Subject: Six-rotor crop-spraying drone, 10 litres

Hello,

We supply spraying contractors and farm co-operatives, who treat small, wet or steep fields where a tractor can't go. We want a six-rotor spraying drone with a 10 litre tank, sold under our name. We expect to take 1,000 a year and can pay about 3,500 euros apiece, complete with battery packs and handset.

With a full tank it must take off at no more than 25 kg, because above that our customers need another licence. It travels in a pickup, so it has to pack into 1.1 m by 1.1 m and 0.65 m high. One person must make it ready in the field without tools.

It runs at 44.4 V from two of the packs that we already stock. Each is a six-cell 22.2 V, 16 Ah pack, 84 x 200 x 55 mm, and weighs 2 kg. One charge should give 8 minutes over the crop and leave a quarter in the packs. The spray rate should be adjustable up to 2 litres a minute.

The work is dirty: dust, drifting mist of water-based crop sprays, and days of 35 °C. Pilots land on rough ground, so it should survive a landing at three times its full weight on its undercarriage. It must hold its height over the crop, warn of obstacles ahead and send a live picture to the handset.

Repairs are done in village workshops with hand tools. Changing a motor or a propeller blade there must need no soldering.

Please tell us what you propose, and where you expect trouble.

Regards

---

**What 25 kg asks of six rotors**

A take-off mass of 25 kg is 245 N, or 41 N a rotor in hover. The aircraft must also climb, brake and meet gusts with a full tank, so I take 100 N as each rotor's full thrust. That is the load case for every arm. On landing, three times the weight goes through the legs. The liquid is the only load that changes in flight, so the tank sits under the middle of the body.

**Two metres in the air, one in the pickup**

Propellers 610 mm across, with their axes 703.5 mm from the centre, leave 703.5 - 610 = 93.5 mm between neighbouring tips. Opened, the aircraft measures 2,017 mm over the tips, so the arms must fold.

The hinges stand 330 mm out and 440 mm above the floor. Folded up, the rotors would stand at 440 + 373 = 813 mm, over the limit of 650. Folded down, the pods' noses would hang about 20 mm off the floor, with the spray nozzles lying in among the legs. So the arms swing sideways through 113 degrees, each into a clip on its neighbour's hinge. The ring is then about 960 mm across. The pivot is vertical, so lift doesn't try to fold the arm.

**A hinge that locks by hand**

At full thrust the joint carries 100 x (703.5 - 330) = 37 N m. An over-centre latch is quicker, but needs adjusting as it wears. I choose a threaded sleeve. The fork on the inner arm has a half-round threaded tongue, and the plug on the outer arm has the other half. The sleeve screws over both with three turns of 8 mm pitch, and a cone wedges the plug into a tapered seat. Wear only lets the sleeve go a little further. An O-ring drags on the plug against shaking loose. Whether the moulded tongue and thread bear the 37 N m isn't shown: fatigue, and creep on hot days, have to be worked out before flight.

Machined aluminium joints would break the price. At 6,000 of each a year, fork, plug and sleeve are moulded in PA6-GF30, and the sleeve's bore and thread are then cut on a lathe.

**Two kinds of tube in one arm**

The inner tube is 35 mm rounded square in aluminium 6063-T6, which can't turn in its socket. At the outermost bolt holes it sees at most 56 N m on 1,540 mm³, or 36 MPa. The outer tube is bought carbon, 30 x 27 mm. It carries 31 N m at the plug's mouth on 912 mm³, or 34 MPa. It weighs 68 g, where aluminium of that size would weigh 118 g.

**One moulded box for the middle**

A body of bolted laminate plates needs little tooling, but it is open to spray mist and slow to build. At 1,000 a year I mould a PA6-GF30 body with the six arm sockets in it. The distribution board lies in its central well. An ASA canopy closes it on a foam gasket, and radial slots at its six screws allow for unlike shrinkage.

**From motor to blade**

A gear stage would add wear and noise, so the motors drive directly. At 180 rpm/V they give 0.053 N m an ampere. I estimate 2.6 N m for 98 N at 6,500 rpm, which is 49 A against a 60 A peak. At 4,450 rpm a rotor lifts 98 x (4,450/6,500)² = 46 N on about 1.2 N m. That is 23 A, against 30 A lasting.

Two sealed 698 bearings carry each rotor, and the lower one takes the lift. Vanes under the bell's lid draw air up through the winding.

At full speed each blade pulls at its pivot with about 2.3 kN. A 10 mm stainless bush takes this in double shear, between a 6 mm hub and a 3 mm top plate. The moulded blade's eye has about 2 x 5.5 x 12 = 132 mm² beside the bush, so it sees a mean of 17 MPa. The peak at the hole's edge and its fatigue must still be worked out, and a blade spun above full speed.

The pod is two aluminium die castings that grip the tube between them. The lower one is finned, and the speed controller lies on it. At 6,000 pairs a year a die beats milling from solid.

**Tank and spray line**

A blow-moulded tank is cheaper by the piece, but its tool is dear for 1,000 a year. I rotomould the tank in HDPE with a 3.5 mm wall. Rotomoulding scatters in size, so the tank rests on four tabs clamped to the legs, its inserts only locate it, and what else is screwed to it has slots or large holes. Neck threads are milled, and the caps are polypropylene.

Pump, flow meter, strainers, nozzles, radars, camera and handset are bought. Four nozzles hang from rubber mounts under the pods. Their tips pass 1.4 L/min at 1.1 bar and 2.4 L/min at 3 bar.

**Current, leads and hoses**

A link puts the packs in series. A loaded hover draws about 85 A, through a 175 A fuse and plugs rated for 180 A. That is less than the motors' 6 x 23 A, because the controllers step the voltage down. Full throttle takes about 282 A, which the plugs bear only for seconds, so the flight controller holds the sum to 175 A after 10 s.

With the packs in series, a plug shaken loose would stop all six motors, and friction alone holds its halves together. So a hook-and-loop strap runs over both ends of each battery plug, between the leads. Opened, it stays in the plug's rubber band. Read together, the packs could show a mean of 3.5 V a cell with one at 3.8 V and the other down to 3.2 V. So a thin lead taps the link between them, behind a 10 kΩ resistor. By it the flight controller reads each pack, and lands when the weaker one comes to 3.5 V a cell.

Each arm's two supply wires and signal lead run inside the tubes, with loose coils before the hinge. Hoses run outside in rubber bands. Slit grommets close round leads that already have their plugs on.

**Building and mending it**

The board goes into the body first, then the inner arms, outer arms and sleeves. Each controller's leads are drawn down its arm before the pod is closed. Then come mast, electronics, legs, the tank with its pump, skids, nozzles, packs, canopy and propellers.

A blade comes off after the top plate's two bolts. A motor comes off after the pod's base, and its three leads part at a plug. The silicone bead round the base must then be renewed.

**Against the brief**

- Take-off mass: missed. I budgeted 15.9 kg with handset and case, which gives 15.9 - 0.9 + 10 = 25.0 kg. The pieces add up to about 17.7 kg, so it takes off at 26.8 kg. So 1.8 kg must come out, first from the body, the tank's wall and the pod castings, whose strength then has to be worked out anew. Until weight comes out, 8 litres should keep it at 24.8 kg; with only 0.2 kg to spare, that must be checked on the scales.
- Packed size: met, at about 960 mm across of 1,100 allowed, and 440 + 87 + 3 + 19 = 549 mm high of 650.
- Ready without tools: met. Sleeves, clips, plugs and straps work by hand.
- Packs and voltage: met, 2 x 22.2 = 44.4 V.
- Eight minutes: to be tested. Hovering full throughout takes 85 x 8/60 = 11.3 Ah of 16, which leaves 29 %.
- Spray rate: 2.4 L/min by the tips' rating, for the 2 asked, adjusted by the pump's speed; to be tested with the pump.
- Ten litres: to be tested by filling.
- Mist, dust and 35 °C: to be tested. I estimate the winding near 70 °C in hover.
- Landing: not shown. The leg tubes see about 90 MPa if all four share the load. On rough ground one may take it all: 4 x 90 = 360 MPa, where 6061-T6 yields at about 240. So the legs need a thicker wall or feet that give, and the moulded sockets and tees, still unproven, have to be worked out with them. What this adds in weight must come out elsewhere too.
- Height hold, obstacle warning and picture: two radars and a camera are fitted; to be tested in flight.
- Repair without soldering: met for blades, and for motors if the spare comes built up with its plug on.
- Price: not costed; quotes have to be set against the 3,500 euros. Moulded joints and body, cast pods, a rotomoulded tank and bought units serve it.

Three hazards stay open. Pulling a battery plug, once its strap is open, is the only way to isolate the supply; the buyer must be asked whether that will do or a switch is wanted. The arms have no fuses of their own: the controllers' cut-outs guard against overload, but a short in an arm's leads is left to the main fuse. Each arm must get its own fuse on the board, above the 60 A at which its controller cuts out, yet low enough to save its leads and to blow before the main one. I estimate that two full packs drive about 3 kA into a short, 50.4 V over some 17 mΩ, and the fuse must break that. So must the main fuse, whose breaking capacity has yet to be confirmed; if it falls short, another kind must take its place. Six of the main fuse's kind, 12 x 41 mm each, don't fit among the plugs on the 92 mm board, so fuse and board have to be worked out together. With the packs in series, one that fails outright still stops all six motors. A second pair in parallel could keep it up but adds 4 kg, so I have to ask the buyer whether he wants that or will fly only clear of people.

The model that follows has neither the arms' fuses nor the lighter parts nor the stronger undercarriage yet. The fuses and the proof of folding joints and blades hold up any flight; the weight and the undercarriage hold up its release as a 10 litre machine.

design.py (build123d, millimetres) builds the pieces and their assembly, and ends with product, the parts list, where each made piece names the folder of its shop programs. Its other words: bodies: what moves as one, the first standing still; joins: how the copies of a body hold; joints: a tree, each at 0 in the pose drawn; stops: copies that meet at the end of a range; followers: pushed along until they touch; cables: drawn only; order: each copy with the way it comes from, and how far; show: about six seconds of the product at work; beside: lies by the product; bends: pressed aside as the other moves; limbs: a latch, tab or flap that bends as part of its piece; carries: the load of its use; yearly: how many are made in a year; spec: the ratings, loads, sizes and flows of such a product; drives: what moves each axis; tools: tool points with their payload; balances: it walks, flies, swims or balances. Part 1 of 4:

FILE: design.py
"""Folding six-rotor crop sprayer with a 10 litre tank, and its handset on its case."""

import math
from collections import namedtuple
from functools import cache

from build123d import *


ADD, CUT, KEEP = Mode.ADD, Mode.SUBTRACT, Mode.INTERSECT
UP, DOWN, OUT, IN, LEFT, RIGHT = (0, 0, 1), (0, 0, -1), (1, 0, 0), (-1, 0, 0), (0, 1, 0), (0, -1, 0)
BOTH, ALONG = (1, -1), Plane.YZ  # the z of ALONG runs along an arm
DRAFT, CAST_DRAFT, CHAMFER, GRIP = 0.7, 2, 0.4, 0.975  # rubber that grips is moulded 2.5 % under size
M3_CLEAR, M4_CLEAR, PILOT = 3.4, 4.5, 2.4  # PILOT takes a 2.9 thread-forming screw

# Airframe. Arm 1 points along +x; heights of body, arms and pods count from the arms' axes
ARMS, ARM_STEP, ARM_Z, ROTOR_R = 6, 60, 440, 703.5
SPRAY_ARMS = (0, 3, 4, 5)

# Body and canopy
FACE_R, FACE_HALF, WAIST, SHOULDER_Y, END_Y = 167, 33, (137, 56), 128, 166
BODY_TOP, RIB_TOP, BODY_PARTING, BODY_KNEE, BODY_BOTTOM, BODY_BEVEL = 28, 25, -12, -25, -46, 16
WALL, RIB, GASKET_T, GASKET_W, GASKET_CORNER, COVER_CORNER = 2.5, 1.8, 1.5, 4, 1, 6
LANE_HALF, LANE_RIBS, RING_RIB, VENT_RIBS = 20.5, (76, 93, 110, 127, 144), 110, (5.2, 13.3, 21.4)
ARM_BOLTS, ARM_BOLT_SEAT, TROUGH = LANE_RIBS[::2], 21.5, (-7.7, -12.8)  # the rim of a closed trough under each tube, which keeps the mist out of the canopy
WELL_R, SECTOR_FLOOR, BAY_END = 58, -28, 149
CANOPY_SCREW_R, CANOPY_SEAT, CANOPY_WALL, GASKET_GAP = 157, 36, 2.2, 1
CANOPY_SLOT, CANOPY_WELL = (4.5, 3.6), 7.2  # at the screws' seats: radial slots, and wells with as much room for the heads, let canopy and body shrink unlike and keep them centred
DOME, SHOULDER, CREST = (78, 345), (80.5, 345), (87, 325)  # top and radius of the canopy's three spheres
WINDOW = [(-7, 3), (7, 3), (14, BODY_TOP), (-14, BODY_TOP)]
COVER_T, COVER_WAIST, COVER_SCREWS = 2, 38, [(sx * 71, sy * 41) for sx in BOTH for sy in BOTH]
BOARD_D, BOARD_FLAT, BOARD_T, BOARD_Z, SOCKET_R = 92, 41, 2, -35, 35
BOARD_SCREWS = [(sx * 33, sy * 19) for sx in BOTH for sy in BOTH]
ARM_PLUG_H, XT60_PITCH = 22, 7.2
STUD_X, STUD_Y = 8.5, 15  # MIDI bolt-down fuse on the left and shunt on the right: M5, 30 apart, fed at the front
FED_STUDS, BOARD_STUDS, HOLDER_SCREWS = ([(s * STUD_X, y) for s in (-1, 1)] for y in (STUD_Y, -STUD_Y, 0))
TAB, FUSE_TAB, SHUNT_T, LUG_T, LUG_W, LUG_REACH, LUG_H = (12, 41), 1, 2, 1.5, 10, 9.5, 14
TERMINAL_AF, TERMINAL_H, PIN_ROWS, PIN_PITCH, PIN_HOLE = 12, 12, 5, 2.54, 1.5
STUD_INSERT, STUD_FLANGE, STUD_SPRING = (6.4, 8), (10, 1.5), (5.3, 11, 1.2)  # each across and high; the conical washer is drawn pressed flat
HOLDER_WALL, HOLDER_PLAY, DIVIDER_T, DIVIDER_H, CHEEK_H, LUG_KEY_Y = 2, 0.3, 2.6, 29, 18, (22, 23.6)
OUTLETS = {"pump": (-22, 7), "power module": (22, 7)}
GROMMET_Y, GROMMET_HOLE, WIRE_HOLE, LIP = 50, (32, 16), 20, 1.2
PACK_LEAD, ARM_LEAD, SIGNAL_LEAD, PHASE_LEAD = 7, 4, 2.5, 3.5  # across 10 mm2, 12 AWG, a servo lead and 14 AWG
# Each grommet's holes, as diameter and place
REAR_LEADS = {"plus": (PACK_LEAD, -8.5, 0), "minus": (PACK_LEAD, 8.5, 0), "pump": (4.5, 0, 3), "flow": (3, 2.3, -3.8), "liquid": (3, -2.3, -3.8), "tap": (1.5, -5.6, -5.6)}
FRONT_LEADS = {"nose radar": (3, -9, 0), "camera": (3, 0, 3), "camera supply": (3, 3, -3), "belly radar": (3, -3, -3), "whip": (2, 9, 0)}
ARM_LEADS = {"plus": (ARM_LEAD, 5.8, 1.2), "minus": (ARM_LEAD, 0.3, 1), "signal": (SIGNAL_LEAD, 3, 6)}
MAST_LEADS = {**ARM_LEADS, "antenna": (3.5, -3.5, 5.5)}
POD_LEADS = {"plus": (ARM_LEAD, -5, -1), "minus": (ARM_LEAD, 5, -1), "signal": (SIGNAL_LEAD, -8.5, 3.3)}
PHASE_LEADS = {"u": (PHASE_LEAD, 3.9, -1.2), "v": (PHASE_LEAD, -3.9, -1.2), "w": (PHASE_LEAD, 0, -3.8)}
SENSOR_HUB, SENSOR_HUB_X, SENSOR_HUB_PITCH = (40, 30, 10), 38, 4.5
CAMERA_Y, CAMERA_SCREW_X = 115.5, 20

# Arms and folding joints; x of fork, plug and sleeve counts from the fork's flange
INNER_AF, INNER_CORNER, INNER_WALL, INNER_FROM, INNER_TO = 35, 10, 1.5, 61, 323
OUTER_D, OUTER_WALL, OUTER_FROM, OUTER_TO = 30, 1.5, 334, 658
SOCKET_AF, LEAD_IN, COLLAR_D, COLLAR_L = INNER_AF + 0.4, 1, 54, 17  # the sockets take tube to EN 12020-2, within 0.3 of its size
FLANGE_X, FORK_L, FORK_AF, FLANGE_T, FLANGE_AF, FLANGE_WALL, FORK_BEAD, FORK_LAND = 330, 65, 42, 12, 45, 3, (2.5, 0.8), 8
FORK_RIVETS, RIVET_HOLE, FORK_PORT_X, FORK_PORT_D, WIRE_BORE = (-55, -27), 3.1, -41, 8, 26
PIVOT, LUG_GAP, BUSH_D, FOLD = (-7, -30), 33, 7, 113
EAR_NECK, EAR_ROOT, EAR_PLAY = (-3.9, 4.2), -9.6, 0.3  # the hinge's ear, 8 thick, lies in a recess of the flange
TONGUE_L, TONGUE_R, SEAT_R, PLUG_L, PLUG_NOSE_R = 48, 20, (17.1, 17.6), 64, 17.5
SEAM = 0.15  # the plug stops in the tongue's tapered seat; its end and the seam between the two half threads stay this far open
BOND_LINE, BOND_RIBS = 0.05, 6  # ribs in the plug centre the tube, and epoxy fills the room between them
ARM_PIN_X, ARM_PIN_D, ARM_PIN = 15, 3, (-18, 17)  # a cross pin, under the sleeve and between two turns of its thread, clocks the tube in the plug and backs up the bond
PITCH, TURNS, THREAD_FROM, THREAD_R, THREAD_TIP, THREAD_PLAY = 8, 3, 7, 21.5, 1.8, 0.25
SLEEVE_FROM, SLEEVE_TO, SLEEVE_R, SLEEVE_RIBS, SLEEVE_RELIEF = 5, 61, 23.7, 30, (32, 43)
CONE_FROM, CONE_ANGLE = 44.4, 30  # the sleeve draws up on one cone, half on the tongue and half on the plug, and wedges the plug into its seat
DRAG_RING, DRAG_GROOVE, DRAG_SQUEEZE = (35, 2), (51, 54), 0.1  # an O-ring drags on the plug's nose with about 0.7 N m, so that the sleeve can't shake loose
SLEEVE_FREE, SLEEVE_PARKED = 7, 16
POST, POST_HALF, POST_H, CLIP_T, CLIP_TOP, CLIP_REST = (-5, 31.5), 6, 15.5, 12, 21, 10
DETENT_R, DETENT_D, DETENT_HOLE, DETENT_SPAN, DETENT_L, DETENT_LIFT, LOBE_H = 9.4, 1.25, 1.3, 28, 40, 0.45, 2.5  # a spring wire in the clip drops off a lobe of the fork at each stop
WAVE_GAP, WAVE_T = 0.7, 0.9  # light wave washers press in this gap; they are drawn as plain rings, a little into what they press
PIVOT_SEATS, PIVOT_POCKET, NUT_POCKET, PIVOT_HOLE, BUSH_CHAMFER = (20, -19.5), 9.5, 7.3, 4.1, 0.3
BAND_W, HOSE_D, HOSE_DROP = 7, 8, 28
INNER_BANDS, OUTER_BANDS = {0: 223, 3: 216}, {0: 529, 3: 493, 4: 469, 5: 509}

# Rotor pod, about the rotor's axis
POD_R, POD_TOP, POD_SPLIT, POD_DECK, POD_END, NECK_HALF, FIN_BOTTOM, BASE_T = 36, 10, -7, 3, -88, 19, -18, 3
NOSE_X, LENS_X, LENS_HALF, LENS_TOP, CHIN = 45, 37.5, 15.5, -2.5, -13.5
CLAMP_SCREWS, CLAMP_SEAT = [(x, s * 20) for x in (-83.5, -75.5) for s in BOTH], 2.5
BASE_SCREWS = [(26, s * 18.5) for s in BOTH]
KEY_X, KEY_TOP = -62, 18
GILLS, GILL_W, GILL_FLOOR, SHOULDER_END, SHOULDER_TOP = (-38.5, -34, -29.5), 1.8, 4.6, -43, 9.4
# The motor's leads come down on one side of the controller and plug in on the other; their hole passes the plug, 13.2 over its corners
ESC_X, PHASE_R, PHASE_HOLE, PHASE_SOCKET = -3, 24.8, 14.4, (2, 21.5, -0.5)
# A rubber bulkhead shuts the tube and its seat, and a bead of silicone the split and the lens; what condenses inside weeps out underneath
BULKHEAD_T, BULKHEAD_SPIGOT, BULKHEAD_SQUEEZE, BEAD_W, BEAD_T, BEAD_R, WEEP_D, WEEP = 4, 6, 0.4, 1.6, 0.8, 33.7, 2, (-31.25, 0)
SEAT_END = OUTER_TO - ROTOR_R + BULKHEAD_T
TOWER_PILOT, TOWER_FLANGE, TOWER_SCREW_R, TOWER_FROM, TOWER_TO = 24, (46, 13.5), 18.5, 5, 38
BEARING = (8, 19, 6)  # 698, sealed
PRELOAD_GAP, SHAFT_SHORT, RETAINER_T, SPACER = 1, 0.5, 1.6, (8.1, 11)  # the inner rings are clamped on a spacer; a wave washer lifts the upper outer ring with 45 N
STATOR_D, STATOR_BORE, STATOR_FROM, STATOR_H, SLOTS, MAGNETS = 62, 28, 17.5, 15, 24, 28
BELL_D, RING_BORE, RING_FROM, RING_TO, BELL_FROM, BELL_BORE, BELL_CEILING, BELL_TOP, BELL_BOSS = 70, 66.6, 12, 35, 33, 63, 39.5, 43, (14, 47)
BELL_GROOVES, BELL_GROOVE_W, BELL_GROOVE_D = (36.5, 39.8), 1.5, 67.5
# Under its lid the bell is a radial fan. It draws air in under the magnet ring and up through the winding, and throws it out of windows in both grooves:
# 1.9 L/s in a hover, which keeps the winding near 70 C on a 35 C day, and under 100 C at 30 A
VANES, VANE_T, FAN_EYE, FAN_CORNER, FAN_SPAN = 8, 2, 32, 3, (18, 28.3)
WINDOW_END, WINDOW_R, WINDOW_HALF = 8, 38, 9  # each window ends in arcs of this radius, about points at this radius and angle
HUB_T, HUB_SCREW_R, BLADE_R, ROOT_D, ROOT_T, WASHER_T, HUB_PLATE_T = 6, 11.5, 24, 21.5, 12, 0.8, 3
BLADE_Z = BELL_TOP + HUB_T + WASHER_T + ROOT_T / 2
# The bush is pressed into the hub from below and ends in a blind seat of the plate, so that it carries the blade's pull, 2.3 kN at 6,500 rpm, in double shear.
# The bolt clamps the seat's floor on the bush's end: 2.5 kN give 81 MPa under its head and 46 MPa on the bush
BLADE_BUSH_D, BLADE_BUSH_L, PLATE_SEAT, BLADE_BOLT_HOLE, BUSH_HEAD, HUB_SINK = 10, ROOT_T + 2 * WASHER_T + WAVE_GAP, 1.5, 4.3, 12, 12.8
HUB_PLATE_Z = BELL_TOP + HUB_T + BLADE_BUSH_L
# span from the pivot, leading edge ahead and above, chord, pitch angle, thickness
BLADE_ROWS = [(4, 10.5, 0, 21, 0, 5.8), (15, 12, 0.5, 26, 5, 5.8), (30, 13.5, 2.2, 36, 14, 5.6), (48, 14.5, 3, 44.5, 19, 5.3),
              (68, 14.5, 2.8, 45.5, 18, 5), (100, 13.5, 2.2, 41.5, 14, 4.4), (150, 12.5, 1.2, 35.5, 10, 3.6), (200, 10.5, 0, 29.5, 7.5, 2.8),
              (245, 8, -1.2, 24, 6.5, 2.2), (281, 3.5, -2.4, 16.5, 6, 1.7)]
BLADE_STATIONS, BLADE_HOLE, GATE_LAND = 25, BLADE_BUSH_D + 0.2, 0.15
ROOT_PAD = ((20, 11), (9, 11))  # the root runs out as an oval pad: span and diameter of its tip, on the chord and on its faces
ROOT_SLOTS, ROOT_SLOT_W, ROOT_WEB = (((8, 0), (17, 0)), *[((6.2, s * 5.2), (13, s * 4)) for s in BOTH]), 1.6, 3  # cores run along the pull, outboard of the eye
ROTOR_ANGLES, BLADE_LAGS = (89, 85, 92, 95, 79, 89), ((0, 0), (2, -2), (3, -3), (-2, 2), (-1, -1), (3.5, -1.5))
BLADE_FOLD = (-121.5, 128.5)  # behind its working place until it meets the hub, and ahead until it meets a hub screw
LAMP, LAMP_PAD_X, LAMP_ROW = (24, 9, 1.6), 10, -2  # the diodes stand low on the board, level with the lens

# Drop nozzles
DROP_X, MOUNT_SCREW_Y, MOUNT_FLANGE, MOUNT_BOTTOM, THIN_WALL = -10, 15, 4, -72, 1
LIMITER = (4.5, 3.6, 7, 0.8)  # its sleeve and its flange, each across and high: the rubber is squeezed a tenth
REDUCERS = ((-42, -46, 52), (-52, -41, 36), (-52, -41, 36), (-46, -43, 45))  # x, z and slope under each spraying pod
ROD_D, ROD_FROM, ROD_TO, ROD_PORT, ROD_SLOT = 14, -26, -185, -88, (22, 8)
HOLDER_TOP, HOLDER_H, CAP_TOP, TIP_Z = -175, 19, -227, -254

# Landing gear; lengths along a leg count from the skid's axis
SKID_X, SKID_L, FOOT_D, FOOT_L, LEG_Y, SPLAY, LEG_D, LEG_WALL = 249, 526, 28, 62, 76, 20, 18, 1.5
LEG_TOP = (ARM_Z + SECTOR_FLOOR - FOOT_D / 2) / math.cos(math.radians(SPLAY))
LEG_TOP_X = SKID_X - LEG_TOP * math.sin(math.radians(SPLAY))
LEG_FROM, LEG_SEAT, SOCKET_L, SOCKET_T, SOCKET_BOLT = 10, 9, 44, 4, 30
SOCKET_SCREWS = [(x, s * 17) for x in (-12, 7) for s in BOTH]
TEE_R, TEE_L, TEE_H, TEE_SCREWS, TEE_BOLTS = 12, 44, 42, [(-15.5, 15.5), (15.5, 15.5)], (0, 32)
CLAMP_AT, CLAMP_H, TAB_T, TAB_REACH, CLAMP_BOLTS = 217, 26, 4.5, 43, (7, 19)
PLUG_BAND_AT, WHIP_BAND_AT, LEG_EYE, LEG_EYE_AT, HOSE_TEE_AT = 354, 371, 14, 19, 292
PACK_PLUG, PLUG_EYE_AT, PACK_POLE = (30, 14.5), 21, 7.5  # QS8-S
PLUG_ENDS, PLUG_STRAP_W = (-31, 15), 6  # the strap passes between the leads, which leave 8

# Tank, at its place above the floor
TANK_HALF, TANK_REAR, TANK_NOSE, TANK_TOP, TANK_BELT, TANK_PARTING, KEEL, DECK = 148, -185, 245, 272, 222, 186, 114, 258
TANK_WALL, TANK_ROUND, POCKET_ROUND, TANK_DRAFT, SLOPE_TOP = 3.5, 9, 4, 2, 182
FILLER, OUTLET = (178, 85, 312), (25, 40, 90)  # y, diameter of the cap's thread, end of the neck
NECK_FOOT, MOUTHS, NECK_GROOVE, NECK_THREAD_H, NECK_RELIEF, CAP_GROOVE = 5, (60, 20), 2.8, 1.5, 3.6, 2.3
CAP_PITCH, CAP_ANGLE, CAP_PLAY, CAP_RUN_OUT, CAP_RELIEF = 5, 10, 0.3, 1.5, (2, 9.5)  # a square thread
CAP_CREST_PLAY, CAP_MOUTH = 0.75, 1.5  # the play over the neck's crest, which stays as rotomoulded, and the chamfer that starts the thread
CAP_SEAL, CAP_GAP, CAP_DEPTH = 3, 2.3, (22, 17.5)  # the flat seals are squeezed from 3 to 2.3
BASKET, THIMBLE = (65, 1.5, 60), (24, 2, 45)  # the strainers in filler and outlet: flange across and thick, and depth
INSERT_HOLE, INSERT_DEPTH, INSERT_L, INSERT_X = 5.6, 9.6, 8.1, 37  # the catalogue hole for a long M4 heat-set insert, 6.3 over its knurl
REAR_PADS = (47, 228, 3)  # inner edge, top and height of the two pads on the rear wall
PLATE_HALF, PLATE_FROM, PLATE_TO, PLATE_TONGUE, PLATE_T, PLATE_LIFT = 88, -122, 98, -174, 2, 1.5  # spacers lift it, for the straps
PLATE_SCREWS = [(0, -158), (-60, 90), (60, 90)]
SCREW_SLOTS, PLATE_WASHER = [(5, 11), (8, 5), (8, 5)], (4.3, 12, 1)  # the slots take up 1.5 % of the tank's length and width
PACK, PACK_X, PACK_Y, STRAP_Y, STRAP_W, STRAP_T = (84, 200, 55), 44.5, -20, (-58, 48), 20, 1.2
PLATE_Z = DECK + PLATE_LIFT
PUMP_TILT, PUMP_RAIL, RAIL_H, RAIL_BOLTS, RAIL_SCREWS, PUMP_FOOT_X, PUMP_AXIS, PORT_AT = 45, (-12, 70), 10, (14, 62), (28, 48), 34, 34, 96
PUMP_START = 14  # the motor's end, down the tank's slope
RAIL_HOLE = 5.3  # the rails' holes take up the tank's shrinkage
RADAR_Y, RADAR_Z = 90, 240
RADAR_SLOT = (5.5, M4_CLEAR)  # the slots in the radars' ears take up the tank's shrinkage

# Antenna mast on arm 4
MAST_ARM, MAST_X, MAST_D, MAST_FROM, MAST_TO, MAST_SOCKET, SADDLE_W, SADDLE_SCREW_Y = 3, 253, 12, 21, 87, 16, 18, 25

# Handset and case
CASE, CASE_AT, ZIP_Z = (224, 226, 88), (2, -613), 56
HANDSET, HANDSET_AT, HANDSET_TURN, STICK_X, AERIAL_X = (180, 128, 40), (5, -616), 1.2, 53, 64


# ---------------------------------------------------------------- sketches and features

def sin(angle):
    return math.sin(math.radians(angle))


def cos(angle):
    return math.cos(math.radians(angle))


def tan(angle):
    return math.tan(math.radians(angle))


def polar(r, angle):
    return r * cos(angle), r * sin(angle)


def at(x, y, z, way=UP):
    """A place whose z axis points along way."""
    return Plane((x, y, z), z_dir=way).location


def outline(points, radius=0):
    """A face through corners (x, y) or (x, y, radius)."""
    if sum(a[0] * b[1] - a[1] * b[0] for a, b in zip(points, [*points[1:], points[0]])) < 0:
        points = points[::-1]
    face = Face(Wire.make_polygon([(p[0], p[1], 0) for p in points]))
    for p in points:
        if r := (p[2] if len(p) > 2 else radius):
            face = face.fillet_2d(r, [min(face.vertices(), key=lambda v: math.hypot(v.X - p[0], v.Y - p[1]))])
    return face


def mirrored(points):
    """An outline from its half on the +y side."""
    return [*points, *[(p[0], -p[1], *p[2:]) for p in points[::-1] if p[1]]]


def oblong(x0, x1, y0, y1, radius=0):
    return outline([(x0, y0), (x1, y0), (x1, y1), (x0, y1)], radius)


def square(across, radius):
    return oblong(-across / 2, across / 2, -across / 2, across / 2, radius)


def disc(d, x=0, y=0):
    return Face(Wire.make_circle(d / 2, Plane((x, y, 0))))


def slot(start, end, width):
    run = Vector(end) - Vector(start)
    return Plane(start, x_dir=run, z_dir=UP).location * oblong(-width / 2, run.length + width / 2, -width / 2, width / 2, width / 2 - 0.1)


def hexagon(across, turn=0):
    return outline([polar(across / 2 / cos(30), turn + 60 * k) for k in range(6)])


def inset(points, d):
    """The corners of an anticlockwise polygon, moved in by d."""
    moved = []
    for a, b, c in zip([points[-1], *points], points, [*points[1:], points[0]]):
        u, v = (Vector(b) - Vector(a)).normalized(), (Vector(c) - Vector(b)).normalized()
        k = d / (1 + u.dot(v))
        moved.append((b[0] - k * (u.Y + v.Y), b[1] + k * (u.X + v.X)))
    return moved


def cell(*sides):
    """The convex outline inside sides (angle of the outward normal, distance)."""
    points = [(-400, -400), (400, -400), (400, 400), (-400, 400)]
    for angle, distance in sides:
        over, kept = [p[0] * cos(angle) + p[1] * sin(angle) - distance for p in points], []
        for a, b, u, v in zip(points, points[1:] + points[:1], over, over[1:] + over[:1]):
            kept += [a] * (u <= 0)
            if u * v < 0:
                kept.append((a[0] + (b[0] - a[0]) * u / (u - v), a[1] + (b[1] - a[1]) * u / (u - v)))
        points = kept
    return outline(points)


def prism(face, z0, z1, draft=0, on=Plane.XY):
    """The face carried from z0 to z1, narrowing by the draft."""
    rise = (0, 0, abs(z1 - z0))
    if draft and all(e.geom_type == GeomType.LINE for e in face.edges()):
        solid = Solid.extrude_taper(face, rise, draft)
    else:
        solid = Solid.extrude(face, rise)
        if draft:
            solid = solid.draft([f for f in solid.faces() if abs(f.normal_at().Z) < 0.5], Plane.XY, draft)
    return on.location * Pos(0, 0, z0) * (solid if z1 > z0 else solid.mirror(Plane.XY))


def peg(d, z0, z1, x=0, y=0, draft=0, on=Plane.XY):
    """A cylinder or cone, d across at z0."""
    base, h = Plane((x, y, z0), z_dir=UP if z1 > z0 else DOWN), abs(z1 - z0)
    return on.location * (Solid.make_cone(d / 2, d / 2 - h * tan(draft), h, base) if draft else Solid.make_cylinder(d / 2, h, base))


def spun(profile, on=Plane.XY):
    """The profile (radius, z) revolved."""
    return on.location * Solid.revolve(Plane.XZ.location * outline(profile), 360, Axis.Z)


def ring(inside, outside, z0, z1):
    return spun([(inside / 2, z0), (outside / 2, z0), (outside / 2, z1), (inside / 2, z1)])


def stepped(points, *levels):
    """A faceted solid through the polygon, at levels (z, inset)."""
    return Solid.make_loft([Wire.make_polygon([(x, y, z) for x, y in inset(points, d)]) for z, d in levels], ruled=True)


def facing(way, point):
    """A facet: its outward normal and its distance."""
    return Vector(way).normalized(), Vector(way).normalized().dot(Vector(point))


def inside(facets, grown):
    """The solid inside the facets, each moved outward by grown."""
    solid = Solid.make_box(900, 900, 900, Plane((-450, -450, -250)))
    for normal, distance in facets:
        solid = solid.split(Plane(normal * (distance + grown), z_dir=normal), Keep.BOTTOM)
    return solid


def round_about(shapes, count, start=0):
    return [Rot(0, 0, start + 360 * k / count) * s for k in range(count) for s in shapes]


Bore = namedtuple("Bore", "at along d depth tap reamed sink", defaults=(0, False, 0))  # tap: depth of thread; sink: countersink's diameter


def drilled(bores):
    """The room of drilled holes; threads stand at their major diameter."""
    rooms = []
    for b in bores:
        r = (b.d - {3: 0.5, 4: 0.7}[b.d] if b.tap else b.d) / 2
        mouth = [(b.sink / 2, 0), (b.d / 2, (b.sink - b.d) / 2)] if b.sink else [(b.d / 2, 0)]
        thread = [(b.d / 2, b.tap), (r, b.tap)] if b.tap else []
        rooms.append(at(*b.at, b.along) * spun([(0, 0), *mouth, *thread, (r, b.depth), (0, b.depth + r / tan(59))]))
    return rooms


def tube(d, wall, length, bores=()):
    with BuildPart() as part:
        with BuildSketch():
            Circle(d / 2)
            Circle(d / 2 - wall, mode=CUT)
        extrude(amount=length)
        if bores:
            add(drilled(bores), mode=CUT)
    return part.part


# ---------------------------------------------------------------- body

def on_face(y):
    """Where arm 2's socket face lies at y."""
    return (FACE_R - y * sin(ARM_STEP)) / cos(ARM_STEP), y


QUARTER = [(FACE_R, FACE_HALF), WAIST, on_face(SHOULDER_Y), on_face(END_Y)]
BODY_PLAN = mirrored([*QUARTER, *[(-x, y) for x, y in QUARTER[::-1]]])
RIM_INSET = (BODY_TOP - BODY_PARTING) * tan(DRAFT)
LEG_SCREWS = [(LEG_TOP_X + x, LEG_Y + y) for x, y in SOCKET_SCREWS]
REAR_WALL = Plane((0, -END_Y + RIM_INSET, BODY_TOP), x_dir=OUT, z_dir=(0, -cos(DRAFT), sin(DRAFT)))


def four_ways(shapes):
    """Shapes of the first quadrant, in all four."""
    return round_about([*shapes, *[s.mirror(Plane.XZ) for s in shapes]], 2)


def between_arms(first, clear, well):
    """The sides of the wedge between the arm at this angle and the next."""
    return [(first - 90, -clear), (first + ARM_STEP + 90, -clear), (first + ARM_STEP / 2 + 180, -well)]


def spans(lines):
    return [(a + RIB / 2, b - RIB / 2) for a, b in zip(lines, lines[1:])]


def beside_arm(turn, side, x0, x1, *more):
    """A cell between an arm's lane and the rib halfway to the next arm."""
    return cell((turn - side * 90, 0.6 - LANE_HALF - WALL), (turn + 180, -x0), (turn, x1), (turn + side * 120, -RIB / 2), *more)


def inside_ring(first, turn, x0, x1):
    """The cell between two lanes and the ring rib, from the well's wall at one of them."""
    return cell(*between_arms(first, LANE_HALF + WALL - 0.6, 0), (first, x1), (first + ARM_STEP, x1), (turn + 180, -x0))


def socket_room():
    """What a side core forms: an arm's socket with its lead-in, and the wires' hole in the shoulder that stops the tube."""
    mouth = square(SOCKET_AF + 2 * LEAD_IN, INNER_CORNER + LEAD_IN)
    return prism(square(SOCKET_AF, INNER_CORNER), INNER_FROM, FACE_R, on=ALONG).fuse(
        prism(mouth, FACE_R, FACE_R - 1.5 * LEAD_IN, 45, ALONG), peg(WIRE_HOLE, INNER_FROM, WELL_R - 3, draft=1, on=ALONG))


def well_room():
    return prism(hexagon(2 * WELL_R, 30), RIB_TOP + 0.1, BODY_BOTTOM + WALL, DRAFT)


def floor_hole(grown=0):
    x, y = (v / 2 + grown for v in GROMMET_HOLE)
    return oblong(-x, x, -y, y, y - 0.5)


@cache
def make_body():
    """One quarter is drawn, and mirrored both ways."""
    lane_wall, well_corner, floor, mouth = LANE_HALF + WALL, (WELL_R + WALL) / cos(30), SECTOR_FLOOR + WALL, LANE_RIBS[-1] + RIB / 2
    room = stepped(BODY_PLAN, (floor, RIM_INSET + WALL + 0.6), (BODY_TOP + 1, RIM_INSET + WALL - 0.1))
    above, below = RIB_TOP + 0.1, BODY_BOTTOM - 0.1
    two_arms = lambda shapes: [Rot(0, 0, turn) * s for turn in (0, ARM_STEP) for s in shapes]
    # ribbed lanes round the arm tubes, cored from above onto the side cores and from below onto the troughs
    lanes = [oblong(x0, x1, s * RIB / 2, s * LANE_HALF) for x0, x1 in spans([INNER_FROM - RIB / 2, *LANE_RIBS]) for s in BOTH]
    mouths = [oblong(mouth, FACE_R - 3.2, s * RIB / 2, s * LANE_HALF) for s in BOTH]
    vents = [oblong(mouth, FACE_R - 3.5, y0, y1) for y0, y1 in spans(sorted(s * y for y in VENT_RIBS for s in BOTH))]
    trough = prism(square(SOCKET_AF + 2 * WALL, INNER_CORNER + WALL), WELL_R, FACE_R, on=ALONG)
    # side sector: its floor lies below, for the leg; end bay: its floor lies above, for the electronics
    inner, outer = spans([WELL_R + 2, RING_RIB, 200])
    near, far = sorted({y for _, y in LEG_SCREWS})
    sunk = [beside_arm(0, 1, *outer), beside_arm(ARM_STEP, -1, *outer), cell(*between_arms(ARM_STEP, lane_wall - 0.6, BAY_END + RIB / 2), (90, 200))]
    bay = [inside_ring(ARM_STEP, turn, *inner) for turn in (ARM_STEP, 2 * ARM_STEP)] + [beside_arm(ARM_STEP, 1, *outer, (90, BAY_END - RIB / 2), (30, 122.8))]
    grille = spans([8 * k for k in range(7)])
    corner = cell(*between_arms(ARM_STEP, lane_wall + 0.2, BAY_END + 1.7), (180, -grille[-1][1] - RIB), (90, 200))
    bevel = stepped(BODY_PLAN, (BODY_BOTTOM, BODY_BEVEL + 3.6), (BODY_KNEE, 3.8), (0, 3.6))
    with BuildPart() as part:
        add(stepped(BODY_PLAN, (BODY_BOTTOM, BODY_BEVEL), (BODY_KNEE, 0.2), (BODY_PARTING, 0), (BODY_TOP, RIM_INSET)))
        add(prism(oblong(0, 200, 0, 200), -60, 60), mode=KEEP)
        add([stepped(BODY_PLAN, (RIB_TOP, RIM_INSET + WALL), (BODY_TOP + 1, RIM_INSET + WALL - 0.1)),
             well_room(),
             *[prism(cell(*between_arms(0, lane_wall, 0), (turn + 180, -WELL_R - WALL), (30, 200)), below, SECTOR_FLOOR, 1) for turn in (0, ARM_STEP)]], mode=CUT)
        add([*[prism(inside_ring(0, turn, *inner), above, floor, DRAFT) for turn in (0, ARM_STEP)],
             *[room & prism(c, above, floor, DRAFT) for c in sunk], *[prism(c, below, RIB_TOP - WALL, DRAFT) for c in bay], bevel & prism(corner, floor + 1, BODY_BOTTOM + 11, DRAFT),
             *[prism(oblong(x0 + 0.3, x1 - 0.3, BAY_END + 2, END_Y + 2), below, SECTOR_FLOOR, DRAFT) for x0, x1 in grille],
             *[prism(oblong(x0 + 0.9, x1 - 0.9, END_Y - 1.2, END_Y + 2), SECTOR_FLOOR - 1, BODY_PARTING - 1.5, DRAFT) for x0, x1 in grille[:-1]],
             *two_arms([*[prism(c, above, TROUGH[0], DRAFT) for c in lanes + mouths], *[prism(c, below, TROUGH[1], DRAFT) - trough for c in lanes + vents]])], mode=CUT)
        # bosses
        add([*two_arms([*[peg(11.8, 0, end, x, draft=DRAFT) for x in ARM_BOLTS for end in (RIB_TOP, -ARM_BOLT_SEAT)], peg(9.5, 0, BODY_TOP, CANOPY_SCREW_R, draft=DRAFT)]),
             *[peg(10, floor - 1, SECTOR_FLOOR + 9, x, y, DRAFT) for x, y in LEG_SCREWS],
             *[prism(oblong(x0, x1, y - 1.2, y + 1.2), floor - 1, SECTOR_FLOOR + 8, 1) for x0, x1, y in ((79, 122.5, far), (59.2, RING_RIB, near))],
             Rot(0, 0, ARM_STEP / 2) * prism(oblong(well_corner - 1.5, math.hypot(*COVER_SCREWS[0]), -1.5, 1.5), floor - 1, RIB_TOP, DRAFT),
             peg(11, floor - 1, RIB_TOP, *COVER_SCREWS[0], DRAFT), peg(7, BODY_BOTTOM + 1, BOARD_Z, *BOARD_SCREWS[0], DRAFT),
             peg(13, RIB_TOP - 1, BODY_BOTTOM, CAMERA_SCREW_X, CAMERA_Y, DRAFT)])
        # sockets and cored holes
        add(two_arms([socket_room()]), mode=CUT)
        add([*two_arms([peg(4, BODY_TOP + 1, BODY_TOP - 6, CANOPY_SCREW_R),
                        *[s for x in ARM_BOLTS for s in (peg(7, above, ARM_BOLT_SEAT, x, draft=DRAFT), peg(10.5, below, -ARM_BOLT_SEAT, x, draft=DRAFT),
                                                         peg(M3_CLEAR, RIB_TOP, 0.4, x), peg(M3_CLEAR, -RIB_TOP, -0.4, x))]]),
             *[peg(5, SECTOR_FLOOR - 1, SECTOR_FLOOR + 7, x, y) for x, y in LEG_SCREWS],
             peg(4, above, RIB_TOP - 7, *COVER_SCREWS[0]), peg(7, SECTOR_FLOOR - 1, RIB_TOP - 9, *COVER_SCREWS[0], DRAFT), peg(PILOT, BOARD_Z + 1, BOARD_Z - 8.5, *BOARD_SCREWS[0]),
             peg(PILOT, below, BODY_BOTTOM + 7.5, CAMERA_SCREW_X, CAMERA_Y), peg(9, above, BODY_BOTTOM + 9, CAMERA_SCREW_X, CAMERA_Y, DRAFT),
             Pos(0, GROMMET_Y) * prism(floor_hole(), below, BODY_BOTTOM + WALL + 0.1), prism(oblong(0, 200, -20, 0), -60, 60)], mode=CUT)
        mirror(about=Plane.XZ)
        mirror(about=Plane.YZ)
        add(prism(outline(WINDOW), END_Y - 6, END_Y + 2, on=Plane.XZ), mode=CUT)
    return part.part


def grommet(plan, wall, leads):
    """Squeezed into its hole and round each lead. A knife slits it from each hole to the rim, so that the leads go in with their plugs on."""
    with BuildPart() as part:
        add([prism(plan(0.15), 0, wall), prism(plan(LIP), 0, -LIP), prism(plan(LIP), wall, wall + LIP)])
        add([peg(d * GRIP, -LIP, wall + LIP, x, y) for d, x, y in leads.values()], mode=CUT)
    return part.part


WELL_WALL = INNER_FROM - WELL_R + RIB_TOP * tan(DRAFT)


def wire_hole(grown):
    return disc(WIRE_HOLE + 2 * grown)


def make_grommet():
    return grommet(floor_hole, WALL, REAR_LEADS)


def make_front_grommet():
    return grommet(floor_hole, WALL, FRONT_LEADS)


def make_arm_grommet():
    return grommet(wire_hole, WELL_WALL, ARM_LEADS)


def make_mast_grommet():
    return grommet(wire_hole, WELL_WALL, MAST_LEADS)


def canopy_form(skin):
    """The canopy's outside (skin 0) or its room (skin = wall): a dome, a low shoulder, the crest and four scoops."""
    def cap(top, radius):
        return Solid.make_sphere(radius - skin, Plane((0, 0, top - radius), x_dir=DOWN, z_dir=OUT))

    def band(middle, end, slope):
        sides = [Solid.make_cone(r + 60 * tan(slope), r - 60 * tan(slope), 120, Plane((s * (middle - radius), 0, 0), x_dir=(-s, 0, 0), z_dir=UP))
                 for s in BOTH for radius in [END_Y ** 2 / (2 * (middle - end))] for r in [radius - skin / cos(slope)]]
        return sides[0] & sides[1]

    rim = BODY_TOP + GASKET_GAP
    walls = stepped(BODY_PLAN, (rim - bool(skin), RIM_INSET + skin), (CREST[0] + 2, RIM_INSET + skin + 60 * tan(3)))
    with BuildPart() as part:
        add(walls & cap(*DOME))
        add(walls & cap(*SHOULDER) & band(97, 38, 35))
        add(walls & cap(*CREST) & band(76, 31, 35))
        add(four_ways([inside([facing((0.33, 0.03, 1), (100, -70, 62.5)), facing((0.35, -1, 1), (100, -70, 62.5)), facing((1, 0, 0.7), (106, -68, 60.5)),
                               facing((-1, 0, 0.7), (96, -70, 64)), facing(LEFT, (0, -8, 0)), facing(DOWN, (0, 0, 44))], -skin)]))
    return part.part


@cache
def make_canopy():
    rim = BODY_TOP + GASKET_GAP
    screw_slot = Pos(CANOPY_SCREW_R, 0) * SlotOverall(*CANOPY_SLOT).face()
    with BuildPart() as part:
        add(canopy_form(0))
        add(canopy_form(CANOPY_WALL) - round_about([peg(10.8, CANOPY_SEAT + 10, rim - 2, CANOPY_SCREW_R, draft=1)], ARMS), mode=CUT)
        add(round_about([peg(9, rim + 1, BODY_TOP, CANOPY_SCREW_R, draft=1)], ARMS))
        add(round_about([peg(CANOPY_WELL, CANOPY_SEAT, CANOPY_SEAT + 12, CANOPY_SCREW_R, draft=-1), prism(screw_slot, CANOPY_SEAT, rim - 2, -0.5)], ARMS), mode=CUT)
    return part.part


GASKET_EDGES = inset(BODY_PLAN, RIM_INSET), inset(BODY_PLAN, RIM_INSET + GASKET_W)


def make_gasket():
    with BuildPart() as part:
        add(prism(outline(GASKET_EDGES[0], GASKET_CORNER), 0, GASKET_T))
        add(prism(outline(GASKET_EDGES[1], GASKET_CORNER), 0, GASKET_T), mode=CUT)
    return part.part


def make_status_lens():
    """Lies on the rear wall; its y counts from the wall's top."""
    notch = [(x, z - BODY_TOP) for x, z in WINDOW]
    with BuildPart() as part:
        add(prism(outline(inset(notch, -2.5), 2), 0, 2.2, 8))
        add(prism(outline(inset(notch, 0.25), 1), 0, -2, 2))
        add(prism(outline(inset(notch, 1.2), 1), 2.2, 1.2, 15), mode=CUT)
        add(prism(oblong(-5.5, 5.5, -20, -6, 1), 1.2, 2.2, 10))
        add(prism(outline(inset(notch, 2), 1), -2, -0.8, 5), mode=CUT)
    return part.part


def cover_plan():
    """Waisted, so that the leads can climb out of the well beside it."""
    x, y = (v + 6 for v in COVER_SCREWS[0])
    quarter = [(WELL_R + 4, COVER_WAIST / 2), (x, y - 12), (x, y), (x - 14, y), (32, COVER_WAIST)]
    return outline(mirrored([*quarter, *[(-u, v) for u, v in quarter[::-1]]]), COVER_CORNER)


def make_cover_plate():
    with BuildPart() as part:
        extrude(cover_plan(), COVER_T)
        add([peg(M3_CLEAR, 0, COVER_T, x, y) for x, y in COVER_SCREWS], mode=CUT)
    return part.part


def make_power_board():
    with BuildPart() as part:
        with BuildSketch():
            Circle(BOARD_D / 2)
            Rectangle(BOARD_D, 2 * BOARD_FLAT, mode=KEEP)
            with Locations(*BOARD_SCREWS, *HOLDER_SCREWS):
                Circle(1.6, mode=CUT)
            with PolarLocations(SOCKET_R, ARMS), GridLocations(0, XT60_PITCH, 1, 2):
                Circle(4.5 / 2, mode=CUT)
            with Locations(*OUTLETS.values()), GridLocations(0, 5, 1, 2):  # XT30
                Circle(2.7 / 2, mode=CUT)
            with Locations(*BOARD_STUDS), GridLocations(PIN_PITCH, PIN_PITCH, PIN_ROWS, PIN_ROWS):
                Circle(PIN_HOLE / 2, mode=CUT)
        extrude(amount=BOARD_T)
    return part.part


HOLDER_DECK, HOLDER_HALF = TERMINAL_H - STUD_FLANGE[1], STUD_X + TAB[0] / 2 + HOLDER_PLAY + HOLDER_WALL


def make_fuse_holder():
    """A wall parts plus from minus, and ribs key both lugs against turning. The deck holds the two unfused studs clear of the board."""
    rear, front, cheek = -STUD_Y - TERMINAL_AF / 2, STUD_Y + LUG_REACH, HOLDER_HALF - HOLDER_WALL
    key, under = LUG_W / 2 + HOLDER_PLAY, HOLDER_DECK - HOLDER_WALL
    deck = outline([(y, x) for x, y in mirrored([(rear + TERMINAL_AF + 2 * HOLDER_PLAY, HOLDER_HALF), (front, HOLDER_HALF), (front + 4, STUD_X + 2)])])
    walls = [(oblong(-DIVIDER_T / 2, DIVIDER_T / 2, rear, front + 6), 0, DIVIDER_H), *[(oblong(s * cheek, s * HOLDER_HALF, rear, front), under, CHEEK_H) for s in BOTH]]
    ribs = [oblong(-STUD_X, STUD_X, -RIB / 2, RIB / 2), *[oblong(x - RIB / 2, x + RIB / 2, 0, y) for x, y in FED_STUDS]]
    keys = [oblong(key - STUD_X, STUD_X - key, *LUG_KEY_Y), *[oblong(s * (STUD_X + key), s * (HOLDER_HALF - 1), *LUG_KEY_Y) for s in BOTH]]
    with BuildPart() as part:
        add(prism(deck, HOLDER_DECK, under, 1))
        add([prism(plan, HOLDER_DECK, end, 1) for plan, *ends in walls for end in ends])
        add([prism(plan, HOLDER_DECK, CHEEK_H - 1, 1) for plan in keys])
        add([peg(d, HOLDER_DECK - 1, 0, x, y, 1) for d, places in ((11.8, FED_STUDS), (7, HOLDER_SCREWS)) for x, y in places])
        add([prism(plan, HOLDER_DECK - 1, 1, 1) for plan in ribs])
        add([peg(STUD_INSERT[0], HOLDER_DECK, HOLDER_DECK - STUD_INSERT[1] - 1, x, y, DRAFT) for x, y in FED_STUDS], mode=CUT)
        add([peg(PILOT + 0.1, 0, 8.5, x, y, DRAFT) for x, y in HOLDER_SCREWS], mode=CUT)
    return part.part


# ---------------------------------------------------------------- arms and folding joints

SIDES = ((1, 0), (0, 1), (-1, 0), (0, -1))


def tube_place(x):
    """The inner tube's own z at x from the centre."""
    return x - INNER_FROM


INNER_BORES = [*[Bore((0, INNER_AF / 2, tube_place(x)), RIGHT, M3_CLEAR, INNER_AF + 1) for x in ARM_BOLTS],
               *[Bore((u * INNER_AF / 2, v * INNER_AF / 2, tube_place(FLANGE_X + x)), (-u, -v, 0), RIVET_HOLE, 3) for x in FORK_RIVETS for u, v in SIDES],
               Bore((0, INNER_AF / 2, tube_place(FLANGE_X + FORK_PORT_X)), RIGHT, FORK_PORT_D, 4)]
# The key hole and the cross pin's hole are drilled in one jig, square to each other
OUTER_BORES = [Bore((0, OUTER_D / 2, ROTOR_R + KEY_X - OUTER_FROM), RIGHT, 3.1, 3), Bore((OUTER_D / 2, 0, FLANGE_X + ARM_PIN_X - OUTER_FROM), IN, ARM_PIN_D, OUTER_D + 1)]


def make_inner_tube():
    with BuildPart() as part:
        with BuildSketch():
            RectangleRounded(INNER_AF, INNER_AF, INNER_CORNER)
            RectangleRounded(INNER_AF - 2 * INNER_WALL, INNER_AF - 2 * INNER_WALL, INNER_CORNER - INNER_WALL, mode=CUT)
        extrude(amount=INNER_TO - INNER_FROM)
        add(drilled(INNER_BORES), mode=CUT)
    return part.part


def make_outer_tube():
    return tube(OUTER_D, OUTER_WALL, OUTER_TO - OUTER_FROM, OUTER_BORES)


def make_root_collar():
    r = COLLAR_D / 2
    with BuildPart() as part:
        add(spun([(0, 0), (r - 0.8, 0), (r - 0.8, COLLAR_L - 2), (r - 3, COLLAR_L), (0, COLLAR_L)]))
        add(round_about([prism(oblong(r - 1.5, r, -0.9, 0.9), 0, COLLAR_L - 3)], 48))
        add(peg(COLLAR_D - 6, 0, COLLAR_L - 3, draft=1), mode=CUT)
        add(prism(square(INNER_AF * GRIP, INNER_CORNER * GRIP), 0, COLLAR_L), mode=CUT)
    return part.part


def leaning_square(across, radius):
    """A rounded square whose sides lean in from the parting line."""
    h = across / 2
    return outline(mirrored([(h, 0), (h - h * tan(1), h, radius), (-h + h * tan(1), h, radius), (-h, 0)]))


def both_ways(face, height, draft=1):
    """A prism drafted up and down from the parting line."""
    return [prism(face, 0, s * height, draft) for s in BOTH]

def helix_turns(foot, tip, width, first, count, pitch=PITCH, start=THREAD_FROM, angle=60):
    """Turns of a coarse thread about z, as wide as this at the tip radius."""
    flank = abs(tip - foot) * tan(angle / 2)
    section = Plane.XZ.location * outline([(foot, -width / 2 - flank), (tip, -width / 2), (tip, width / 2), (foot, width / 2 + flank)])
    turn = Solid.sweep(section, Wire([Edge.make_helix(pitch, pitch, tip)]), is_frenet=True)
    return [Pos(0, 0, start + pitch * k) * turn for k in range(first, first + count)]


def on_cone(r):
    return r, CONE_FROM + (TONGUE_R - r) / tan(CONE_ANGLE)


def threaded_barrel():
    """The thread that tongue and plug share, half each."""
    with BuildPart() as part:
        add(Rot(0, 0, 100) * spun([(0, 0), (TONGUE_R, 0), on_cone(TONGUE_R), on_cone(17), (0, on_cone(17)[1])]))
        for turn in helix_turns(TONGUE_R - 0.4, THREAD_R, THREAD_TIP, 0, TURNS):
            add(turn)
    return ALONG.location * part.part


# The folded neighbour's tube, as seen from this arm's flange: the direction square to it, and the clip's reach
CLIP_WAY = 90 + ARM_STEP - FOLD
CLIP_REACH = ((FLANGE_X + PIVOT[0]) * sin(FOLD) + PIVOT[1] * (cos(FOLD) - 1)
              - (FLANGE_X + POST[0]) * cos(CLIP_WAY) - POST[1] * sin(CLIP_WAY))
FORK_BORES = [*[Bore((x, u * (FORK_AF / 2 + 1), v * (FORK_AF / 2 + 1)), (0, -u, -v), RIVET_HOLE, 5) for x in FORK_RIVETS for u, v in SIDES],
              Bore((FORK_PORT_X, 0, FORK_AF / 2 + 1), DOWN, FORK_PORT_D, 5),
              Bore((*PIVOT, FLANGE_AF / 2), DOWN, PIVOT_HOLE, FLANGE_AF + 1), Bore((*POST, POST_H), DOWN, 4, 2 * POST_H + 3, reamed=True)]


def post_plan():
    """The clip swivels on this round nose, and stops on the flat at each side of it."""
    def on_flat(way, along):
        return POST[0] + POST_HALF * cos(way) - along * sin(way), POST[1] + POST_HALF * sin(way) + along * cos(way)

    nose = on_flat(CLIP_REST, POST_HALF * tan((CLIP_WAY - CLIP_REST) / 2))
    return outline([(-1, 19), on_flat(CLIP_REST, -6), (*nose, POST_HALF), (*on_flat(CLIP_WAY, 6), 1), (-FLANGE_T + 1, POST[1] + 3, 4), (-FLANGE_T + 1, 19)])


def lobe_plan():
    """The detent's wire rides over it, and lies against its flank at each of the clip's stops."""
    crest, half = DETENT_R - DETENT_D / 2 + DETENT_LIFT, (CLIP_WAY - CLIP_REST) / 2
    side = [polar(crest, 0), polar(crest, half - 4), polar(crest - 0.8, half + 2), polar(POST_HALF - 1, 2 * half)]
    return Pos(*POST) * Rot(0, 0, CLIP_REST + half) * outline(mirrored(side))


def tongue_seat(length=TONGUE_L):
    rise = (SEAT_R[1] - SEAT_R[0]) / TONGUE_L
    return spun([(0, 0), (SEAT_R[0], 0), (SEAT_R[0] + rise * length, length), (0, length)], ALONG)


def lug_gap():
    """The room between the fork's lugs and in its flange, for the plug's ear."""
    back, neck, root, h = PIVOT[0] - 7.5, EAR_NECK[0] - EAR_PLAY, EAR_ROOT + EAR_PLAY, LUG_GAP / 2
    plan = outline([(0.01, root + 0.1), (neck, root), (neck, -19), (neck - 3.8, -21.9), (back, -22), (back, -60), (0.01, -60)])
    return prism(plan, -h - 1, h + 1) & prism(outline([(back, 0.05 - h), (1, -h - 0.13), (1, h + 0.13), (back, h - 0.05)]), 0, 70, on=Plane.XZ)


def fork_socket():
    """Drafted, but for a land along each side that guides the tube and takes its rivets. The tube stops on a step at each side."""
    end, wide = INNER_TO - FLANGE_X, SOCKET_AF + 1.4
    lands = [prism(oblong(-a, a, -b, b), -FORK_L + LEAD_IN / 2, 0, on=ALONG) for a, b in ((FORK_LAND / 2, 30), (30, FORK_LAND / 2))]
    steps = [prism(oblong(-30, EAR_ROOT + FLANGE_WALL, -30, 30), 0, end, 2, ALONG), prism(oblong(14.5, 30, -2, 2), 0, end, 2, ALONG)]
    mouth = prism(square(wide, INNER_CORNER + 0.7), -FORK_L, -FORK_L + LEAD_IN, 45, ALONG)
    drafted = prism(square(wide, INNER_CORNER + 0.7), -FORK_L, -FLANGE_WALL, 0.55, ALONG).cut(*lands)
    return drafted.fuse(mouth, prism(square(SOCKET_AF, INNER_CORNER), -FORK_L, -FLANGE_WALL, on=ALONG)).cut(*steps)


@cache
def fork_moulding():
    px, py = PIVOT
    top = FLANGE_AF / 2
    lugs = outline([(0, -8), (0, py - 7.5, 6), (px - 16, py - 7.5, 4), (px - 16, -20), (-FLANGE_T, -8)])
    fans = [[(px + r * cos(a), py + r * sin(a)) for r, a in ((6.8, a0 + 3), (reach, a0), (reach, a1), (6.8, a1 - 3))]
            for a0, a1, reach in ((140, 166, 13), (175, 203, 14.4))]
    with BuildPart() as part:
        for across, back, front in ((FORK_AF, -FORK_L, -1), (FORK_AF + 2 * FORK_BEAD[1], -FORK_L, FORK_BEAD[0] - FORK_L), (FLANGE_AF, -FLANGE_T, 0)):
            add([prism(leaning_square(across, INNER_CORNER + 3), back - 1, front + 1, on=ALONG) & s for s in both_ways(oblong(back, front, -30, 30), 30, 0.6)])
        add(both_ways(lugs, top, 0.6))
        add([prism(post_plan(), 0, end, 1) for end in (POST_H - WAVE_GAP, -POST_H)])
        add(both_ways(lobe_plan(), LOBE_H))
        add(prism(oblong(0, 30, -30, 30), 0, TONGUE_L - 0.5, on=ALONG) & threaded_barrel())
        add(peg(2 * TONGUE_R + 1, -1, 0.5, on=ALONG) & prism(oblong(0, 30, -30, 30), -1, 1, on=ALONG))
        add([tongue_seat(), lug_gap()], mode=CUT)
        add(fork_socket(), mode=CUT)
        add(peg(WIRE_BORE, 0, INNER_TO - FLANGE_X, draft=1, on=ALONG), mode=CUT)
        add([prism(outline(fan), s * top, s * (top - 4), 2) for fan in fans for s in BOTH], mode=CUT)
        add([c for s in BOTH for c in (peg(3.6, s * POST_H, 0, *POST, DRAFT), prism(oblong(-8.6, -2.4, 22.2, 27.2, 1), s * POST_H, s, 1))], mode=CUT)
        add([prism(oblong(-20, -9.5, -20.2, -16.8), s * top, s * 14.8, 1) for s in BOTH], mode=CUT)
        add([prism(outline([(-3.3, -17.5), (-3.3, -10.5), (-11.5, -10.5), (-17.8, -17.5)]), s * top, s * 19, 1) for s in BOTH], mode=CUT)
        add([peg(PIVOT_POCKET, top, PIVOT_SEATS[0], px, py, 2), Pos(px, py) * prism(hexagon(NUT_POCKET), -top, PIVOT_SEATS[1], 1)], mode=CUT)
        add([prism(oblong(px - 14, px - 9.5, z - 4.5, z + 4.5), -py + 8, 21.5, 1, Plane.XZ) for z in (-11, 0, 11)], mode=CUT)
    return part.part


def make_fork():
    with BuildPart() as part:
        add(fork_moulding())
        add(drilled(FORK_BORES), mode=CUT)
    return part.part


EAR_HALF = LUG_GAP / 2 - 0.2
PLUG_BORES = [Bore((*PIVOT, EAR_HALF), DOWN, BUSH_D + 0.1, 2 * EAR_HALF + 2), Bore((ARM_PIN_X, -THREAD_R, 0), LEFT, ARM_PIN_D, THREAD_R + TONGUE_R - 1)]


def plug_bore(end=PLUG_L):
    """The tube's socket, drafted between its ribs, and the wires' way behind it."""
    start, tight = OUTER_FROM - FLANGE_X, OUTER_D + 2 * BOND_LINE
    ribs = round_about([prism(oblong(OUTER_D / 2 - 1, OUTER_D, -0.6, 0.6), start, PLUG_L - 2 * LEAD_IN)], BOND_RIBS, 30)
    room = peg(tight + 0.1, start, end, draft=-0.5).cut(*ribs).fuse(peg(tight, start, PLUG_L), peg(OUTER_D - 2 * OUTER_WALL, start, EAR_NECK[0] - 2, draft=1))
    return ALONG.location * room


@cache
def plug_moulding():
    (px, py), (back, front) = PIVOT, EAR_NECK
    ear = outline([(front, EAR_ROOT), (back, EAR_ROOT), (back, -19.4, 4), (back - 4, -22.6, 4), (px - 6.5, py + 6.5, 5), (px - 6.5, py - 6.5, 6), (px + 6, py - 6.5, 6), (front, -26, 6)])
    cores = [(2.6, 0, -13, 9.5), (2.6, 0, -17.6, 0), (2.6, -1.4, -22.8, 0), (2.6, px + 6.6, py + 2.8, 0), (BUSH_D - 0.4, px, py, 0)]
    with BuildPart() as part:
        add(tongue_seat())
        add(spun([(0, TONGUE_L), (PLUG_NOSE_R, TONGUE_L), (PLUG_NOSE_R, PLUG_L - 2), (PLUG_NOSE_R - 0.7, PLUG_L), (0, PLUG_L)], ALONG))
        add(prism(oblong(-30, -SEAM, -30, 30), 0, TONGUE_L, on=ALONG) & threaded_barrel())
        add(prism(outline(mirrored([(-1, 30), (SEAM + 30 * tan(DRAFT), 30), (SEAM, 0)])), -30, 30, on=Plane.XZ), mode=CUT)
        add(both_ways(ear, EAR_HALF, DRAFT))
        add(spun([(0, front - 1), (TONGUE_R + 2.4, front - 1), (TONGUE_R - 1, front + 1.6), (0, front + 1.6)], ALONG) & prism(oblong(-30, EAR_ROOT, 1 - EAR_HALF, EAR_HALF - 1), 0, 2 * front, on=ALONG))
        add([peg(d, s * EAR_HALF, s * z, x, y, DRAFT) for d, x, y, z in cores for s in BOTH], mode=CUT)
        add(plug_bore(), mode=CUT)
    return part.part


def make_plug():
    with BuildPart() as part:
        add(plug_moulding())
        add(drilled(PLUG_BORES), mode=CUT)
    return part.part


SLEEVE_BORE, SLEEVE_NECK, GROOVE_R = TONGUE_R + THREAD_PLAY, PLUG_NOSE_R + THREAD_PLAY, THREAD_R + THREAD_PLAY
DRAG_GROOVE_D = 2 * (PLUG_NOSE_R + DRAG_RING[1] * (1 - DRAG_SQUEEZE))


@cache
def sleeve_moulding():
    r, crown = SLEEVE_R, SLEEVE_FROM + 38
    with BuildPart() as part:
        add(spun([(SLEEVE_BORE - 0.3, SLEEVE_FROM), (r + 0.4, SLEEVE_FROM), (r - 0.1, crown + 4, 12), (20, SLEEVE_TO, 1), (SLEEVE_NECK - 0.5, SLEEVE_TO),
                  (SLEEVE_NECK - 0.3, TONGUE_L - 0.2), (SLEEVE_BORE - 0.8, CONE_FROM)]))
        add(round_about([prism(oblong(r - 1.5, r + 1.3, -1.7, 1.7), SLEEVE_FROM, crown, DRAFT)], SLEEVE_RIBS, 6))
    return part.part


@cache
def make_sleeve():  # its thread is cut on the lathe, not by an unscrewing core
    a, b = SLEEVE_RELIEF
    with BuildPart() as part:
        add(sleeve_moulding())
        add(Rot(0, 0, 100) * spun([(0, SLEEVE_FROM), (SLEEVE_BORE + 0.6, SLEEVE_FROM), (SLEEVE_BORE, SLEEVE_FROM + 0.6), (SLEEVE_BORE, a), (GROOVE_R + 0.1, a), (GROOVE_R + 0.1, b),
                                   (SLEEVE_BORE, b), on_cone(SLEEVE_BORE), on_cone(SLEEVE_NECK), (SLEEVE_NECK, SLEEVE_TO), (0, SLEEVE_TO)]), mode=CUT)
        for turn in helix_turns(SLEEVE_BORE - 0.4, GROOVE_R, THREAD_TIP, -1, TURNS + 2):
            add(turn, mode=CUT)
        add(peg(DRAG_GROOVE_D, *DRAG_GROOVE), mode=CUT)
    return part.part


def bush(bore, d, length):
    r, c = d / 2, BUSH_CHAMFER
    with BuildPart() as part:
        add(spun([(bore / 2, 0), (r - c, 0), (r, c), (r, length - c), (r - c, length), (bore / 2, length)]))
    return part.part


def make_pivot_bush():
    """An M4 bolt clamps it end to end, and the joint turns on it."""
    return bush(PIVOT_HOLE, BUSH_D, LUG_GAP)


CLIP_BORES = [Bore((0, CLIP_TOP + 0.5, 0), RIGHT, 4.2, 2 * CLIP_TOP + 4), *[Bore((DETENT_R, s * CLIP_TOP, 0), (0, -s, 0), DETENT_HOLE, CLIP_TOP - DETENT_SPAN / 2 + 1) for s in BOTH]]


JAW_FROM, JAW_T, JAW_CATCH = CLIP_REACH - 19, (4, 2.8), 1.9  # the jaws taper from root to tip
JAW_ROOT, JAW_SPREAD = (CLIP_REACH - 14.5, 9.5), 5.5


def dovetail(play=0):
    return [(JAW_FROM - play, 3 + play), (JAW_FROM - 4.5 - play, 5 + play, 0.6)]


def clip_moulding():
    """Flat in its own xy: x runs from the pin to the jaws."""
    side = [(POST_HALF + 0.1, 0), (POST_HALF + 0.1, POST_H), (-5.5, POST_H), (-5.5, CLIP_TOP, 2), (12, CLIP_TOP, 8), (JAW_FROM - 8, 15, 12), (JAW_FROM, 16), *dovetail(0.1), (JAW_FROM - 4.6, 0)]
    pockets = [outline([(x0, s * y0 * f0), (x1, s * y0 * f1), (x1, s * y1 * f1), (x0, s * y1 * f0)])
               for x0, x1, f0, f1 in ((12.8, 18, 0.98, 0.93), (19.8, 25, 0.9, 0.82), (26.8, JAW_FROM - 7.2, 0.8, 0.7)) for y0, y1 in ((0.9, 8.6), (10.5, 18.5)) for s in BOTH]
    slots = [oblong(DETENT_R - 1.2, DETENT_R + 1.6, -DETENT_SPAN / 2, DETENT_SPAN / 2), oblong(POST_HALF - 1, DETENT_R, -LOBE_H - 0.8, LOBE_H + 0.8)]  # for the wire and the lobe
    with BuildPart() as part:
        add(both_ways(outline(mirrored(side)), CLIP_T / 2))
        pockets += [oblong(JAW_FROM - 5.5, JAW_FROM - 1.8, s * 7.5, s * 13) for s in BOTH]
        add([prism(p, s * CLIP_T / 2, s * 1.2, 1) for p in pockets for s in BOTH], mode=CUT)
        add([prism(p, s * CLIP_T / 2, 0, 1) for p in slots for s in BOTH], mode=CUT)
        add([peg(3.6, s * CLIP_T / 2, s * 1.8, DETENT_R, side * (DETENT_SPAN / 2 + 3.4), 1) for s in BOTH for side in BOTH], mode=CUT)
    return part.part
